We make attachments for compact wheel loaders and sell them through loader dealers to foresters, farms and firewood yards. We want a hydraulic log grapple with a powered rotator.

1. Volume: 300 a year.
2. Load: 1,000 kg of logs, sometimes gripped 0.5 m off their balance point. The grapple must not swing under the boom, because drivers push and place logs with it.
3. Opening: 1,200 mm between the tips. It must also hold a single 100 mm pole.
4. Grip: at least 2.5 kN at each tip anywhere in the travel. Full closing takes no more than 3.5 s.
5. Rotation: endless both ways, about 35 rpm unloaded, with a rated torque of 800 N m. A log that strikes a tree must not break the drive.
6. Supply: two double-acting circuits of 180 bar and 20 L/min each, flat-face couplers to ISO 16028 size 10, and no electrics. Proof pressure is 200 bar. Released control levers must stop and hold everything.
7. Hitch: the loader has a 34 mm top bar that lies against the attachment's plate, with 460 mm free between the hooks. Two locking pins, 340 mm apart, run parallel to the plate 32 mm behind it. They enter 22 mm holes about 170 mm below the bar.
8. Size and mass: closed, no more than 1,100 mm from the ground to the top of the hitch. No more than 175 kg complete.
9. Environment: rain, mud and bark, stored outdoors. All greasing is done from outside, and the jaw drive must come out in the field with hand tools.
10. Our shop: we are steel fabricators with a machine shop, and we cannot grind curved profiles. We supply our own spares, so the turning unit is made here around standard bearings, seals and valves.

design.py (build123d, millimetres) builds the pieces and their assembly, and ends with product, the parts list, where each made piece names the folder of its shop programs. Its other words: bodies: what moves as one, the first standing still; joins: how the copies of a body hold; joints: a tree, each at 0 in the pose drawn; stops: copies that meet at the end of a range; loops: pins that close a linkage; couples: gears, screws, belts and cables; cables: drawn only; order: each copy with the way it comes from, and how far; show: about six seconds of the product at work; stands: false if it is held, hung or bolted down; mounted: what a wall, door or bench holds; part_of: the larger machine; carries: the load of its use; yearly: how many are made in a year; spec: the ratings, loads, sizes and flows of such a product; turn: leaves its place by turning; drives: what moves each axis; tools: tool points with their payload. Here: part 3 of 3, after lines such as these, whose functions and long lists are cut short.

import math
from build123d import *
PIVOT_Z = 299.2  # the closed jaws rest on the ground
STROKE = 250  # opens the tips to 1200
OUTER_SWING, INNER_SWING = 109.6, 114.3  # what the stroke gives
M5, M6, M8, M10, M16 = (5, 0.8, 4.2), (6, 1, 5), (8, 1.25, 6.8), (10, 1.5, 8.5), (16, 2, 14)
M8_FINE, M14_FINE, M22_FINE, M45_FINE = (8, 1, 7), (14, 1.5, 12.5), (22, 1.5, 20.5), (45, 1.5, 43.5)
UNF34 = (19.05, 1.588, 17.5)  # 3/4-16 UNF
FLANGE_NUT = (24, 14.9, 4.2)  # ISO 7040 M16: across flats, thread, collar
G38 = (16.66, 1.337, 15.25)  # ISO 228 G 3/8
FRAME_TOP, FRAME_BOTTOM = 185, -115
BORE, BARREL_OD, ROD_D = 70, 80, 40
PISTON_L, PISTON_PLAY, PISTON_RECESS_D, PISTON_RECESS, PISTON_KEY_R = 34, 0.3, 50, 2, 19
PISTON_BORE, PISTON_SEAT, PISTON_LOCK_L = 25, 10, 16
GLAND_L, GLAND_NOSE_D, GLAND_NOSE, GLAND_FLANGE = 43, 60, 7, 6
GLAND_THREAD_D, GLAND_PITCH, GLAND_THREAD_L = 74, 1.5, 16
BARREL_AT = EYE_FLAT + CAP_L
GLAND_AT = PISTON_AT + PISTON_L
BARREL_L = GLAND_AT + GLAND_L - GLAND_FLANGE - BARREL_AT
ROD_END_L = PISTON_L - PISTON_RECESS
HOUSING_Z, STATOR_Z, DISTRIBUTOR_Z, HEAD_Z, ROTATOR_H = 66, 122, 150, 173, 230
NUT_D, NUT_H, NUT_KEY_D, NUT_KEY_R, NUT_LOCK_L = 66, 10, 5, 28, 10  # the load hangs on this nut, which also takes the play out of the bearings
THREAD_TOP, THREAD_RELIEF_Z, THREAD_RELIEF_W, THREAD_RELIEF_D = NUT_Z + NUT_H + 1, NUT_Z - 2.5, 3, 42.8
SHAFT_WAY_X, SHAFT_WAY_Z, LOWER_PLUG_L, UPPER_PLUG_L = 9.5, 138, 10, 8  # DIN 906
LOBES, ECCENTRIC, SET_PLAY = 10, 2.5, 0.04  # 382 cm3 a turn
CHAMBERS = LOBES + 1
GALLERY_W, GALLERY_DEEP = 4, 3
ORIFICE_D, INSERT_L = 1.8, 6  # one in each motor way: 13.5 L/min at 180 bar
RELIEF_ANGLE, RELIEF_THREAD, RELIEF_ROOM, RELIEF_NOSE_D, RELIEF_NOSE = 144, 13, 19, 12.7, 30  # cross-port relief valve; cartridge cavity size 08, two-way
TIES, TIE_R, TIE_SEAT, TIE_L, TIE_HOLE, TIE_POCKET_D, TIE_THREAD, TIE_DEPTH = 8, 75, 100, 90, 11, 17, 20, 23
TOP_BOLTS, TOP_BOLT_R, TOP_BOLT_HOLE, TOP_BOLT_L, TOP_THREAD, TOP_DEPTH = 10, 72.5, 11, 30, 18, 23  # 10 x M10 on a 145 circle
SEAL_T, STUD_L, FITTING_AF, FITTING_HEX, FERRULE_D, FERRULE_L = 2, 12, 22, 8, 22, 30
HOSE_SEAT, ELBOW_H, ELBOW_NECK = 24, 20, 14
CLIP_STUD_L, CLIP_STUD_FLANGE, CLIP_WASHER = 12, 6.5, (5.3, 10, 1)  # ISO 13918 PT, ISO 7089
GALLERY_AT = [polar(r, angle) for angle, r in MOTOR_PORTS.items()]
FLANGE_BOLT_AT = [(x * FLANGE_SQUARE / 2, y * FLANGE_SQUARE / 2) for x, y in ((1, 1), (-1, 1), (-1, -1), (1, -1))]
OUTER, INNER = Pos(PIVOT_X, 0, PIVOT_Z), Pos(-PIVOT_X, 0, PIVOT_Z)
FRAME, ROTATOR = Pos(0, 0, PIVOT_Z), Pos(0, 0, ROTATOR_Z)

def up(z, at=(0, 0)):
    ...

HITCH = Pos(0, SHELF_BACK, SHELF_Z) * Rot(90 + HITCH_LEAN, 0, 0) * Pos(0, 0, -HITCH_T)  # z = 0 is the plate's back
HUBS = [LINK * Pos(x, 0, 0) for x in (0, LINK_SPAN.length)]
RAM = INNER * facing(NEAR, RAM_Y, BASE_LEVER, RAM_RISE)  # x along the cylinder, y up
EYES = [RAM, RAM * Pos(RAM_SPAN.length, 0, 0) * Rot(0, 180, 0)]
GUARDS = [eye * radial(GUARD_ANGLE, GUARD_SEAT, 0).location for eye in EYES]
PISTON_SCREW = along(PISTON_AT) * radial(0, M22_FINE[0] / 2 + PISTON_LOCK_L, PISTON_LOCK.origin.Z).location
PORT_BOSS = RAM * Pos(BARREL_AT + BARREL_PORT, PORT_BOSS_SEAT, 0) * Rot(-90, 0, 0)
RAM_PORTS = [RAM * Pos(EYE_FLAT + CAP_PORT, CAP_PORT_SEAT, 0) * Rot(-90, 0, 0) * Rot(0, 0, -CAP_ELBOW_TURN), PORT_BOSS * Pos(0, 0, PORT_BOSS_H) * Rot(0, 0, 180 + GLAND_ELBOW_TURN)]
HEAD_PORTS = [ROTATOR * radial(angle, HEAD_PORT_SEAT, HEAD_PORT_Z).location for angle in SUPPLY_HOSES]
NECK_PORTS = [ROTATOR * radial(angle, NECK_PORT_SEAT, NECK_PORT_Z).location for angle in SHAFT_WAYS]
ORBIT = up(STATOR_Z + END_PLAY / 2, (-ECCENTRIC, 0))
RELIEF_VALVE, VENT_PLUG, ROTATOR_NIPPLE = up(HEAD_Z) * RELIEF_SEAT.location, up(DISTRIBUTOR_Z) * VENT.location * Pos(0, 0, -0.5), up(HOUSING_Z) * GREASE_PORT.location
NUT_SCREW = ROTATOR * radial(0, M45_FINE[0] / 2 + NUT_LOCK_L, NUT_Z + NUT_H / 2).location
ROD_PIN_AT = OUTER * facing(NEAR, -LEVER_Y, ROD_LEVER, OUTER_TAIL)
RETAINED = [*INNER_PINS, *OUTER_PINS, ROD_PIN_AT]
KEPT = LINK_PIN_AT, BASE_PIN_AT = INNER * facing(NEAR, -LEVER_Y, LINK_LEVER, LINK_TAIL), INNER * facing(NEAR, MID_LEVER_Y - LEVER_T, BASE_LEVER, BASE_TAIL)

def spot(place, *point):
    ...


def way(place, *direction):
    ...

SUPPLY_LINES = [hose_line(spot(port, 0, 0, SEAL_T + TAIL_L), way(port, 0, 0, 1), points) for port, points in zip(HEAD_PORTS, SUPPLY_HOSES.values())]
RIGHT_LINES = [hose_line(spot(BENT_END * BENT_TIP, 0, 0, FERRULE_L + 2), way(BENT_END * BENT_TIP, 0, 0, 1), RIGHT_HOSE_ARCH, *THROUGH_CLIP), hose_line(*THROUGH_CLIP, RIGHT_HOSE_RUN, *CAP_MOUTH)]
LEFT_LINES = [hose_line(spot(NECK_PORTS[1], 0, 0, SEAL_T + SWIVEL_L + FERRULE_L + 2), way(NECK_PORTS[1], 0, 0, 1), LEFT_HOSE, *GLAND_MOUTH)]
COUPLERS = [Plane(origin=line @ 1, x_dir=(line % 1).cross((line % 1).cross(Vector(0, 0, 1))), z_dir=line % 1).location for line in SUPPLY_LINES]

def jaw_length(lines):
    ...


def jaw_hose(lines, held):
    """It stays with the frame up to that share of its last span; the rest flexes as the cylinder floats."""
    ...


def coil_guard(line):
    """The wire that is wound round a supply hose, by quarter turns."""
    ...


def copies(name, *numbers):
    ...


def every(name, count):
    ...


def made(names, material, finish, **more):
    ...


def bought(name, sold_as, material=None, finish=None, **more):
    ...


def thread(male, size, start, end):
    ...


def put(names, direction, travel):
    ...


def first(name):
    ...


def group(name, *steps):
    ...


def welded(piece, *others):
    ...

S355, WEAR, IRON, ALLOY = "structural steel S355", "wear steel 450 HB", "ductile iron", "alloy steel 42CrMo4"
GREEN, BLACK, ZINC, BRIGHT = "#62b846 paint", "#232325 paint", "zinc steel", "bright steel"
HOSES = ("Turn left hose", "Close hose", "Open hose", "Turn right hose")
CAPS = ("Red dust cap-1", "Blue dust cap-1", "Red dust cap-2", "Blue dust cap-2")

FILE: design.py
X, Y, Z = Vector(1, 0, 0), Vector(0, 1, 0), Vector(0, 0, 1)
OUT = way(RAM, 1, 0, 0)
ON_AXIS = {"at": ROTATOR.position, "axis": Z}


def pin_steps(k, name, **more):
    return [group(f"pin {k + 1}", first(name), put(f"Retainer-{k + 1}", way(RETAINED[k], 0, 0, 1), 20), put(f"Grease nipple-{k + 1}", way(RETAINED[k], 0, 0, 1), 20)),
            {**put(f"@pin {k + 1}", way(RETAINED[k], 0, 0, 1), 300), **more},
            *[put(f"{piece}-{k + 1}", way(RETAINED[k], 0, 0, 1), 20) for piece in ("Retainer washer", "Retainer bolt", "Nipple cap")]]


def keeper_steps(k):
    return [put(f"Keeper-{k}", way(KEPT[k - 1], 1, 0, 0), 40), *[put(f"{piece}-{len(RETAINED) + k}", -Y, 20) for piece in ("Retainer washer", "Retainer bolt")]]


def port_steps(k, place, fitting):
    return [put(f"Bonded seal-{k}", way(place, 0, 0, 1), 20), put(fitting, way(place, 0, 0, 1), 20)]


def hose_steps(k):
    """A supply hose is crimped on the bench, and then screwed into its port."""
    tail, end = way(HEAD_PORTS[k], 0, 0, -1), way(COUPLERS[k], 0, 0, 1)
    return [group(HOSES[k], first(f"{HOSES[k]}-1"), put(f"Hose tail-{k + 1}", tail, 30), put(f"Quick coupler-{k + 1}", end, 30), put(CAPS[k], end, 30)), *port_steps(k + 1, HEAD_PORTS[k], f"@{HOSES[k]}")]


def oil(inlet, outlet, bore=4):
    return {"of": "hydraulic oil", "bar": 180, "in": inlet, "out": outlet, "bore": bore}


def eye_steps(k):
    return [put(f"Grease guard-{k}", way(GUARDS[k - 1], 0, 0, 1), 20), put(f"Eye bush-{2 * k - 1}", way(EYES[k - 1], 0, 0, 1), 40),
            put(f"Eye bush-{2 * k}", way(EYES[k - 1], 0, 0, -1), 40), put(f"Grease nipple-{6 + k}", way(GUARDS[k - 1], 0, 0, 1), 20)]


product = {
    "name": "Hydraulic log grapple with rotator",
    "yearly": 300,
    "part_of": "compact wheel loader",
    "stands": False,
    "mounted": ["Hitch plate-1"],  # the loader holds it by its hooks and lock lugs
    "pieces": {
        **made("Hitch plate, Shelf, Gusset, Hook, Lock lug", S355, GREEN),
        **made("Cheek, Top plate, Belly plate, Pivot boss", S355, BLACK),
        **made("Spacer boss, Outer lever, Outer tube, Link lever, Base lever, Inner tube", S355, BLACK),
        **made("Outer side, Inner side, Doubler, Outer blade, Inner blade", WEAR, BLACK),  # one jaw alone may take the whole cylinder force
        **made("Guide bar, Guide hub, Eye, Grease guard, Cylinder cap, Port boss", S355, BLACK),
        **made("Inner pivot pin, Outer pivot pin, Rod pin, Link pin, Base pin", ALLOY, ZINC),
        **made("Retainer, Keeper", S355, ZINC),
        **made("Rating plate", "aluminium 5052-H32", "#55565a paint"),
        **made("Rotator head, Distributor, Bearing housing", IRON, BLACK),
        **made("Stator ring", WEAR, BLACK),  # hard as sold, so that its pockets are bored to size last
        **made("Flange shaft", ALLOY, BLACK, **thread(True, M45_FINE, THREAD_TOP, THREAD_RELIEF_Z + THREAD_RELIEF_W / 2)),
        **made("Shaft nut", ALLOY, BRIGHT, **thread(False, M45_FINE, 0, NUT_H)),
        **made("Barrel", S355, BLACK, **thread(False, (GLAND_THREAD_D, GLAND_PITCH), BARREL_L, BARREL_L - GLAND_THREAD_L)),
        **made("Gland", IRON, BLACK, **thread(True, (GLAND_THREAD_D, GLAND_PITCH), GLAND_L - GLAND_FLANGE - GLAND_THREAD_L + 1, GLAND_L - GLAND_FLANGE - 2 * GLAND_PITCH)),
        **made("Piston", IRON, BRIGHT, **thread(False, M22_FINE, PISTON_RECESS, PISTON_L - PISTON_SEAT)),
        **made("Piston rod", "steel C45", "chrome", **thread(True, M22_FINE, -ROD_END_L, -PISTON_SEAT)),
        **made("Orbit ring, Rotor star", "case-hardening steel 16MnCr5", "ground steel"),  # milled soft, case-hardened and press-quenched; the lobes are lapped in place of profile grinding
        **bought("Lower bearing cup", "taper roller bearing 32014, 70 x 110 x 25", "bearing steel 100Cr6", "ground steel", grams=260),
        **bought("Lower bearing cone", "taper roller bearing 32014, 70 x 110 x 25", "bearing steel 100Cr6", "ground steel", grams=580),
        **bought("Upper bearing cup", "taper roller bearing 33109, 45 x 80 x 26", "bearing steel 100Cr6", "ground steel", grams=200),
        **bought("Upper bearing cone", "taper roller bearing 33109, 45 x 80 x 26", "bearing steel 100Cr6", "ground steel", grams=350),

        **bought("Relief valve", "bidirectional relief cartridge, size 08, 3/4-16 UNF, set to 250 bar", "steel", ZINC, **thread(True, UNF34, 0, 3 - RELIEF_THREAD)),
        **bought("Check valve", "screw-in check valve M8x1 x 6, 350 bar, set with thread lock", "steel", BRIGHT, **thread(True, M8_FINE, 0, -INSERT_L)),
        **bought("Orifice", "orifice screw M5 x 6, bore 1.8", "steel", BRIGHT, **thread(True, M5, 0, -INSERT_L)),
        **bought("Frame bush", "steel-backed bronze bush 30 x 34 x 40, 140 MPa in motion", "phosphor bronze", "bronze"),
        **bought("Eye bush", "wrapped bronze bush 30 x 34 x 30", "phosphor bronze", "bronze"),
        **bought("Link bush", "steel-backed bronze bush 30 x 34 x 20, 140 MPa in motion", "phosphor bronze", "bronze"),  # 71 MPa when one jaw takes the whole force
        **bought("Top bolt", "ISO4017 M10x30 10.9", finish=ZINC),
        **bought("Top washer", "spring lock washer M10, DIN 127 B, 10.2 x 18.1 x 2.2", ZINC, ZINC),
        **bought("Retainer bolt", "ISO4017 M8x16 8.8", finish=ZINC),
        **bought("Retainer washer", "spring lock washer M8, DIN 127 B, 8.1 x 14.8 x 2", ZINC, ZINC),
        **bought("Tie screw", "ISO4762 M10x90 12.9", finish="blackened steel"),
        **bought("Flange bolt", "ISO4762 M16x75 10.9", finish="blackened steel"),
        **bought("Flange washer", "ISO7089 M16"),
        **bought("Flange nut", "nylon-insert lock nut ISO 7040 M16, class 10", ZINC, ZINC, **thread(False, M16, 0, FLANGE_NUT[1])),
        **bought("Piston set screw", "ISO4026 M6x16", finish="blackened steel"),
        **bought("Nut set screw", "ISO4026 M5x10", finish="blackened steel"),
        **bought("Stator dowel", "ISO2338 8x80"),
        **bought("Stator O-ring", "ORING 130x2", "rubber NBR"),
        **bought("Inner gallery ring", "ORING 84x2", "rubber NBR"),
        **bought("Middle gallery ring", "ORING 105x2", "rubber NBR"),
        **bought("Outer gallery ring", "ORING 126x2", "rubber NBR"),
        **bought("Gland O-ring", "ORING 65x3", "rubber NBR"),
        **bought("Gland back-up ring", "split back-up ring 65.2 x 70 x 1.3, for an O-ring 65 x 3, 400 bar", "PTFE", "white plastic", flexible=True),
        **bought("Piston O-ring", "ORING 21.5x2", "rubber NBR"),
        **bought("Feed-through seal", "rotary seal 36 x 44 x 4, 300 bar", "rubber NBR", "red"),
        **bought("Shaft seal", "rotary seal 65 x 76 x 4.2, 300 bar", "rubber NBR", "red"),
        **bought("Face seal", "face seal 97 x 103 x 2.4, PTFE on a nitrile ring, 300 bar", "rubber NBR", "black"),
        **bought("Dirt seal", "rotary shaft seal 90 x 110 x 12, type A, nbr", "rubber", "black rubber", grams=82.9),
        **bought("Rod seal", "hydraulic rod seal 40 x 50 x 7, polyurethane u-cup, 400 bar", "TPU", "blue"),
        **bought("Rod wiper", "wiper seal 40 x 48 x 4", "rubber NBR", "black"),
        **bought("Piston seal", "double-acting piston seal 70 x 59 x 6, 400 bar", "rubber NBR", "black"),
        **bought("Rod guide ring", "split guide ring 40 x 43 x 8", "PTFE", "#7a5230 plastic", flexible=True),
        **bought("Piston guide ring", "split guide ring 67 x 70 x 8", "PTFE", "#7a5230 plastic", flexible=True),
        **bought("Lower plug", "socket pipe plug M14x1.5 x 10, sealed in the thread", "steel", ZINC, **thread(True, M14_FINE, 0, -LOWER_PLUG_L)),
        **bought("Upper plug", "socket pipe plug M8x1 x 8, sealed in the thread", "steel", ZINC, **thread(True, M8_FINE, 0, -UPPER_PLUG_L)),
        **bought("Vent plug", "socket plug M6 x 6, sealed in the thread", "steel", "blackened steel", **thread(True, M6, 0, -INSERT_L)),
        **bought("Grease nipple", "grease nipple M8x1, DIN 71412 A, straight", ZINC, "brass", grams=4.4, **thread(True, M8_FINE, 0, -5.5)),
        **bought("Nipple cap", "dust cap for a grease nipple", "TPE", "#e8c23a plastic"),
        **bought("Bonded seal", "sealing washer G 3/8, steel with a bonded nitrile lip, 400 bar", ZINC, ZINC),
        **bought("Swivel end", f"long stud adaptor G 3/8 and straight swivel end, with compact two-braid hose DN10, 330 bar, {jaw_length(LEFT_LINES):.0f} long", ZINC, ZINC, **thread(True, G38, 0, -STUD_L)),
        **bought("Bent swivel end", f"long stud adaptor G 3/8 and 45 degree swivel end, with compact two-braid hose DN10, 330 bar, {jaw_length(RIGHT_LINES):.0f} long", ZINC, ZINC, **thread(True, G38, 0, -STUD_L)),
        **bought("Hose clip", "P-clip 17 mm, band 12 wide, rubber-lined steel, M5", ZINC, ZINC, grams=8.5),
        **bought("Clip stud", "weld stud M5 x 12, ISO 13918 PT, steel 4.8, copper plated", "mild steel S235", "copper plated steel", **thread(True, M5, 2, CLIP_STUD_L)),
        **bought("Clip washer", "ISO7089 M5"),
        **bought("Clip nut", "ISO7040 M5"),
        **bought("Hose tail", "crimped hose tail DN10, G 3/8 male, 330 bar", ZINC, ZINC, **thread(True, G38, 0, -STUD_L)),
        **bought("Hose elbow", "crimped swivel hose elbow DN10, G 3/8 male, 330 bar", ZINC, ZINC, **thread(True, G38, 0, -STUD_L)),
        **{k: v for name, line in zip(HOSES, SUPPLY_LINES) for k, v in bought(name, f"compact two-braid hydraulic hose DN10, 330 bar, {line.length + 2 * HOSE_SEAT:.0f} long", "rubber NBR", "black rubber").items()},
        **bought("Quick coupler", "flat-face quick coupler plug ISO 16028 size 10 with hose tail DN10, 350 bar", ZINC, ZINC),  # its valve is shut until it is plugged in
        **bought("Red dust cap", "tethered dust cap for a coupler plug, size 10", "TPE", "#d0342c plastic"),
        **bought("Blue dust cap", "tethered dust cap for a coupler plug, size 10", "TPE", "#4d86d0 plastic"),
    },
    "bodies": {
        "hitch": ["Hitch plate-1"],
        "frame": ["Flange shaft-1", "Rotor star-1", "Lower bearing cone-1", "Upper bearing cone-1", "Shaft nut-1", "Nut set screw-1", *every("Lower plug", 2), "Upper plug-1",
                  *every("Flange bolt", 4), *every("Flange washer", 4), *every("Flange nut", 4), *every("Cheek", 2), "Top plate-1", "Belly plate-1", *every("Pivot boss", 4),
                  *every("Frame bush", 4), "Rating plate-1", *copies("Bonded seal", 5, 6), "Bent swivel end-1", "Swivel end-1", "Clip stud-1", "Hose clip-1", "Clip washer-1", "Clip nut-1"],
        "face seal": ["Face seal-1"],
        "orbit ring": ["Orbit ring-1"],
        "outer jaw": [*every("Outer side", 2), *every("Doubler", 2), *every("Spacer boss", 2), *every("Outer lever", 3), "Outer tube-1", "Outer blade-1", *every("Outer pivot pin", 2), "Rod pin-1",
                      *copies("Retainer", 3, 4, 5), *[copy for name in ("Retainer washer", "Retainer bolt", "Grease nipple", "Nipple cap") for copy in copies(name, 3, 4, 5)]],
        "inner jaw": [*every("Inner side", 2), "Link lever-1", *every("Base lever", 2), "Inner tube-1", "Inner blade-1", *every("Inner pivot pin", 2), "Link pin-1", "Base pin-1",
                      *every("Keeper", 2), *every("Retainer", 2), *copies("Retainer washer", 1, 2, 6, 7), *copies("Retainer bolt", 1, 2, 6, 7), *copies("Grease nipple", 1, 2, 6), *every("Nipple cap", 2)],
        "guide bar": ["Guide bar-1", *every("Guide hub", 2), *every("Link bush", 4)],
        "barrel": ["Eye-1", "Grease guard-1", "Grease nipple-7", *every("Eye bush", 2), "Cylinder cap-1", "Barrel-1", "Port boss-1", "Gland-1", "Gland O-ring-1", "Gland back-up ring-1", "Rod guide ring-1",
                   "Rod seal-1", "Rod wiper-1", *copies("Bonded seal", 7, 8), *every("Hose elbow", 2)],
        "rod": ["Eye-2", "Grease guard-2", "Grease nipple-8", *copies("Eye bush", 3, 4), "Piston rod-1", "Piston-1", "Piston seal-1", *every("Piston guide ring", 2), "Piston O-ring-1", "Piston set screw-1"],
    },
    "joins": [  # welds are MAG fillets, whose beads are left undrawn; gland, tie screws and set screws also take thread locker
        *welded("Hitch plate-1", "Shelf-1", *every("Gusset", 2), *every("Hook", 2), *every("Lock lug", 2)),
        *welded("Shelf-1", *every("Gusset", 2)),
        *welded("Cheek-1", "Top plate-1", "Belly plate-1", *copies("Pivot boss", 1, 3), "Clip stud-1"),
        *welded("Cheek-2", "Top plate-1", "Belly plate-1", *copies("Pivot boss", 2, 4)),
        *welded("Outer tube-1", *every("Outer side", 2), *every("Outer lever", 3)),
        *[join for k in (1, 2) for join in welded(f"Outer side-{k}", f"Doubler-{k}", f"Spacer boss-{k}", "Outer blade-1")],
        *welded("Inner tube-1", *every("Inner side", 2), "Link lever-1", *every("Base lever", 2)),
        *welded("Inner blade-1", *every("Inner side", 2)),
        *welded("Guide bar-1", *every("Guide hub", 2)),
        *welded("Eye-1", "Cylinder cap-1", "Grease guard-1"),
        *welded("Eye-2", "Piston rod-1", "Grease guard-2"),
        *welded("Barrel-1", "Cylinder cap-1", "Port boss-1"),
        *[[name, f"Retainer-{k + 1}", "weld"] for k, name in enumerate([*every("Inner pivot pin", 2), *every("Outer pivot pin", 2), "Rod pin-1"])],
        *[[f"Frame bush-{k}", f"Pivot boss-{k}", "press"] for k in range(1, 5)],
        *[[f"Eye bush-{k}", f"Eye-{(k + 1) // 2}", "press"] for k in range(1, 5)],
        *[[f"Link bush-{k}", f"Guide hub-{(k + 1) // 2}", "press"] for k in range(1, 5)],
        ["Lower bearing cup-1", "Bearing housing-1", "press"], ["Upper bearing cup-1", "Distributor-1", "press"],
        ["Lower bearing cone-1", "Flange shaft-1", "press"], ["Upper bearing cone-1", "Flange shaft-1", "press"],
        ["Stator dowel-1", "Bearing housing-1", "press"], ["Stator dowel-2", "Bearing housing-1", "press"], ["Dirt seal-1", "Bearing housing-1", "press"],
        ["Rod seal-1", "Gland-1", "press"],  # it is folded into a shut groove, and its lips press there
        *[[f"Nipple cap-{k}", f"Grease nipple-{k}", "press"] for k in range(1, 6)],  # they spring over the nipple's ball
        ["Rating plate-1", "Cheek-1", "glue"],
        *[[cap, f"Quick coupler-{k + 1}", "press"] for k, cap in enumerate(CAPS)],
        *[[f"{name}-1", f"{end}-{k + 1}", "crimp"] for k, name in enumerate(HOSES) for end in ("Hose tail", "Quick coupler")],
    ],
    "joints": [
        {"name": "rotator", "type": "hinge", "on": "hitch", "moves": "frame", **ON_AXIS},
        {"name": "eccentric", "type": "hinge", "on": "frame", "moves": "face seal", **ON_AXIS},
        {"name": "orbit", "type": "hinge", "on": "face seal", "moves": "orbit ring", "at": ORBIT.position, "axis": Z},
        {"name": "outer jaw", "type": "hinge", "on": "frame", "moves": "outer jaw", "at": OUTER.position, "axis": -Y, "range": [0, OUTER_SWING]},
        {"name": "inner jaw", "type": "hinge", "on": "frame", "moves": "inner jaw", "at": INNER.position, "axis": Y, "range": [0, INNER_SWING]},
        {"name": "guide bar", "type": "hinge", "on": "outer jaw", "moves": "guide bar", "at": HUBS[1].position, "axis": Y},
        {"name": "cylinder base", "type": "hinge", "on": "inner jaw", "moves": "barrel", "at": RAM.position, "axis": Y},
        {"name": "cylinder", "type": "slide", "on": "barrel", "moves": "rod", "at": spot(RAM, GLAND_AT, 0, 0), "axis": OUT, "range": [-STROKE, 0]},
    ],
    "loops": [{"between": ["guide bar", "inner jaw"], "at": HUBS[0].position, "axis": Y}, {"between": ["rod", "outer jaw"], "at": EYES[1].position, "axis": Y}],
    "couples": [  # the ring's centre goes round ten times, backward, for each turn of the star; the face seal goes round with it, and is let turn in its groove
        {"follows": "eccentric", "drive": "rotator", "ratio": -CHAMBERS, "between": ["Orbit ring-1", "Rotor star-1"]},
        {"follows": "orbit", "drive": "rotator", "ratio": LOBES, "between": ["Orbit ring-1", "Rotor star-1"]},
    ],
    "stops": [{"joint": "cylinder", "at": 0, "between": ["Piston-1", "Gland-1"]}, {"joint": "cylinder", "at": -STROKE, "between": ["Piston-1", "Cylinder cap-1"]}],
    "drives": [
        {"joint": "rotator", "by": ["Orbit ring-1", "Rotor star-1"], "rated": 800, "peak": 1100, "speed": 210},  # at 180 and at 250 bar; 13.5 L/min
        {"joint": "cylinder", "by": ["Barrel-1", "Piston rod-1"], "rated": 69000, "peak": 77000, "speed": 87},  # at 180 and at 200 bar; 20 L/min
    ],
    "carries": [{"on": [*every("Outer side", 2), *every("Inner side", 2)], "newtons": 10000}],
    "tools": [{"on": side, "at": [0, 0, PIVOT_Z + FRAME_BOTTOM - 70], "payload_kg": 500} for side in ("Outer side-1", "Inner side-1")],  # 1000 kg of logs lie on both jaws
    # Supply: no electrics. Two double-acting circuits of the loader, 180 bar and 20 L/min each; its valves stop both drives. Holding is missed: the cylinder still lacks its check valve with a relief valve round it, and the rotator its brake.
    # Turning: couplers 1 and 4 > outer ports of the head > orifices > galleries > distributor > rotor set. A relief valve joins the galleries above 250 bar, so that a log that is stopped or struck turns the motor.
    # Leak oil: round the ring and through the upper bearing > check valves > the return line.
    # Jaws: couplers 2 and 3 > inner ports > feed-through > shaft > right hose to the cap (close), left hose to the gland end (open).
    "cables": [jaw_hose(RIGHT_LINES, 0.4), jaw_hose(LEFT_LINES, 0.6), *[coil_guard(line) for line in SUPPLY_LINES]],
    "order": [
        group("near cheek", first("Cheek-1"), put("Clip stud-1", Y, 20)),
        put("Top plate-1", Z, 0), put("@near cheek", -Y, 30), put("Belly plate-1", -Z, 30), put("Cheek-2", Y, 30),
        put(copies("Pivot boss", 1, 3), -Y, 50), put(copies("Pivot boss", 2, 4), Y, 50), put(copies("Frame bush", 1, 3), -Y, 50), put(copies("Frame bush", 2, 4), Y, 50), put("Rating plate-1", -Y, 10),
        group("barrel", first("Barrel-1"), put("Port boss-1", way(PORT_BOSS, 0, 0, 1), 20), put("Cylinder cap-1", -OUT, 20), put("Eye-1", -OUT, 20), *eye_steps(1)),
        group("gland", first("Gland-1"), put("Rod guide ring-1", -OUT, 30), put("Rod seal-1", OUT, 30), put("Rod wiper-1", OUT, 20), put("Gland back-up ring-1", -OUT, 30), put("Gland O-ring-1", -OUT, 30)),
        group("piston", first("Piston-1"), put("Piston seal-1", OUT, 30), put("Piston guide ring-2", OUT, 20)),
        group("rod", first("Piston rod-1"), put("Eye-2", OUT, 20), *eye_steps(2), put("@gland", -OUT, 90), put("Piston O-ring-1", -OUT, 40), put("@piston", -OUT, 40), put("Piston set screw-1", way(PISTON_SCREW, 0, 0, 1), 30), put("Piston guide ring-1", -OUT, 20)),
        group("cylinder", first("@barrel"), put("@rod", OUT, 90), *port_steps(7, RAM_PORTS[0], "Hose elbow-1"), *port_steps(8, RAM_PORTS[1], "Hose elbow-2")),
        group("guide bar", first("Guide bar-1"), put(every("Guide hub", 2), -Y, 40), put(copies("Link bush", 1, 3), -Y, 30), put(copies("Link bush", 2, 4), Y, 30)),
        group("inner jaw", first("Inner tube-1"), put("Base lever-1", -Y, 150), put("Link lever-1", -Y, 90), put("Base lever-2", Y, 90), put("Inner side-1", -Y, 30), put("Inner side-2", Y, 30), put("Inner blade-1", X, 60),
              put("@guide bar", Z, 150), put("Link pin-1", -Y, 140), *keeper_steps(1), put("Grease nipple-6", -Y, 20)),
        {"put": ["@inner jaw"], "path": [[0, 0, -40], [-760, 0, 0]]},
        *pin_steps(0, "Inner pivot pin-1"), *pin_steps(1, "Inner pivot pin-2"),
        group("outer jaw", first("Outer tube-1"), put("Outer lever-2", -Y, 160), put("Outer lever-1", -Y, 100), put("Outer lever-3", Y, 100), put("Outer side-1", -Y, 30), put("Outer side-2", Y, 30),
              put(every("Spacer boss", 2), Z, 120), put("Doubler-1", -Y, 20), put("Doubler-2", Y, 20), put("Outer blade-1", -X, 60)),
        {**put("@outer jaw", X, 500), "turn": {"at": OUTER.position, "axis": -Y, "angle": 45}},
        *pin_steps(2, "Outer pivot pin-1"), *pin_steps(3, "Outer pivot pin-2"),
        put("@cylinder", -X, 800), put("Base pin-1", Y, 220), *keeper_steps(2),  # two pins free the cylinder again
        *pin_steps(4, "Rod pin-1", turn={"at": ROD_PIN_AT.position, "axis": -Y, "angle": 90}),
        group("housing", first("Bearing housing-1"), put("Shaft seal-1", -Z, 60), put("Lower bearing cup-1", -Z, 50), put(every("Stator dowel", 2), Z, 20), put("Stator O-ring-1", Z, 10),
              put("Grease nipple-9", way(ROTATOR_NIPPLE, 0, 0, 1), 20)),
        group("distributor", first("Distributor-1"), put("Vent plug-1", way(VENT_PLUG, 0, 0, 1), 20), put("Upper bearing cup-1", Z, 30), put("Stator O-ring-2", -Z, 10),
              put(["Inner gallery ring-1", "Middle gallery ring-1", "Outer gallery ring-1"], Z, 10)),
        group("head", first("Rotator head-1"), put("Feed-through seal-2", -Z, 50), put("Feed-through seal-1", -Z, 40), put(every("Check valve", 2), -Z, 40), put(every("Orifice", 2), -Z, 20),
              put("Relief valve-1", way(RELIEF_VALVE, 0, 0, 1), 40)),
        group("rotator", first("Flange shaft-1"), put(every("Lower plug", 2), -Z, 20), put("Upper plug-1", Z, 20), put("Dirt seal-1", Z, 160), put("Lower bearing cone-1", Z, 150), put("@housing", Z, 160),
              put("Stator ring-1", Z, 100), put("Face seal-1", Z, 100), put("Orbit ring-1", Z, 100), put("Rotor star-1", Z, 100), put("@distributor", Z, 80), put("Upper bearing cone-1", Z, 70),
              put("Shaft nut-1", Z, 40), put("Nut set screw-1", way(NUT_SCREW, 0, 0, 1), 20), put("@head", Z, 60), put(every("Tie screw", TIES), -Z, 140)),
        put("@rotator", Z, 20),
        *[{"put": [f"Flange bolt-{k}"], "path": [[0, 0, 75], [2 * x, 2 * y, 0]]} for k, (x, y) in enumerate(FLANGE_BOLT_AT, 1)],
        *[{"put": [f"{name}-{k}"], "path": [[0, 0, -55], [5 * x, 0, 0]]} for k, (x, _) in enumerate(FLANGE_BOLT_AT, 1) for name in ("Flange washer", "Flange nut")],
        *port_steps(5, NECK_PORTS[0], "Bent swivel end-1"), *port_steps(6, NECK_PORTS[1], "Swivel end-1"), *[put(name, Y, 15) for name in ("Hose clip-1", "Clip washer-1", "Clip nut-1")],
        *[step for k in (0, 3, 1, 2) for step in hose_steps(k)],
        group("hitch", first("Hitch plate-1"), put("Shelf-1", -Y, 30), put(every("Gusset", 2), -Y, 300), put([*every("Hook", 2), *every("Lock lug", 2)], way(HITCH, 0, 0, -1), 30)),
        {"put": ["@hitch"], "path": [[0, 0, 2], [0, -420, 0]]}, put(every("Top washer", TOP_BOLTS), Z, 10), put(every("Top bolt", TOP_BOLTS), Z, 35),
    ],
    "show": [{"move": {"cylinder": -STROKE}, "seconds": 2}, {"move": {"rotator": 90}, "seconds": 1}, {"move": {"cylinder": -110}, "seconds": 1.2}, {"move": {"rotator": 0}, "seconds": 1}, {"move": {"cylinder": 0}, "seconds": 1.2}],
    "spec": {
        "grams": 164000,
        "loads": [{"in": "Barrel-1", "bar": 200}],
        "mates": [["Rotator head-1", "G3/8"], ["Rotator head-1", "PCD 145"], ["Flange shaft-1", "G3/8"]],
        "work": [{"drive": "cylinder", "by": "fluid", "out": "outer jaw", "travel": OUTER_SWING, "newtons": 3600000, "rated": 69000}],
        "flows": [
            *[oil(spot(coupler, 0, 0, FERRULE_L), spot(port, 0, 0, FITTING_HEX)) for coupler, port in zip(COUPLERS[1:3], NECK_PORTS)],  # through the rotator
            *[oil(spot(coupler, 0, 0, FERRULE_L), spot(up(HEAD_Z, at), 0, 0, -GALLERY_DEEP / 2), ORIFICE_D) for coupler, at in zip(COUPLERS[0::3], GALLERY_AT)],  # to its motor
            oil(spot(RAM_PORTS[0], 0, 0, FITTING_HEX), spot(RAM, BARREL_AT + STROKE / 2, 0, 0)),  # to each side of the piston
            oil(spot(RAM_PORTS[1], 0, 0, FITTING_HEX), spot(RAM, GLAND_AT + GLAND_NOSE / 2, -(BORE + GLAND_NOSE_D) / 4, 0)),
        ],
    },
}
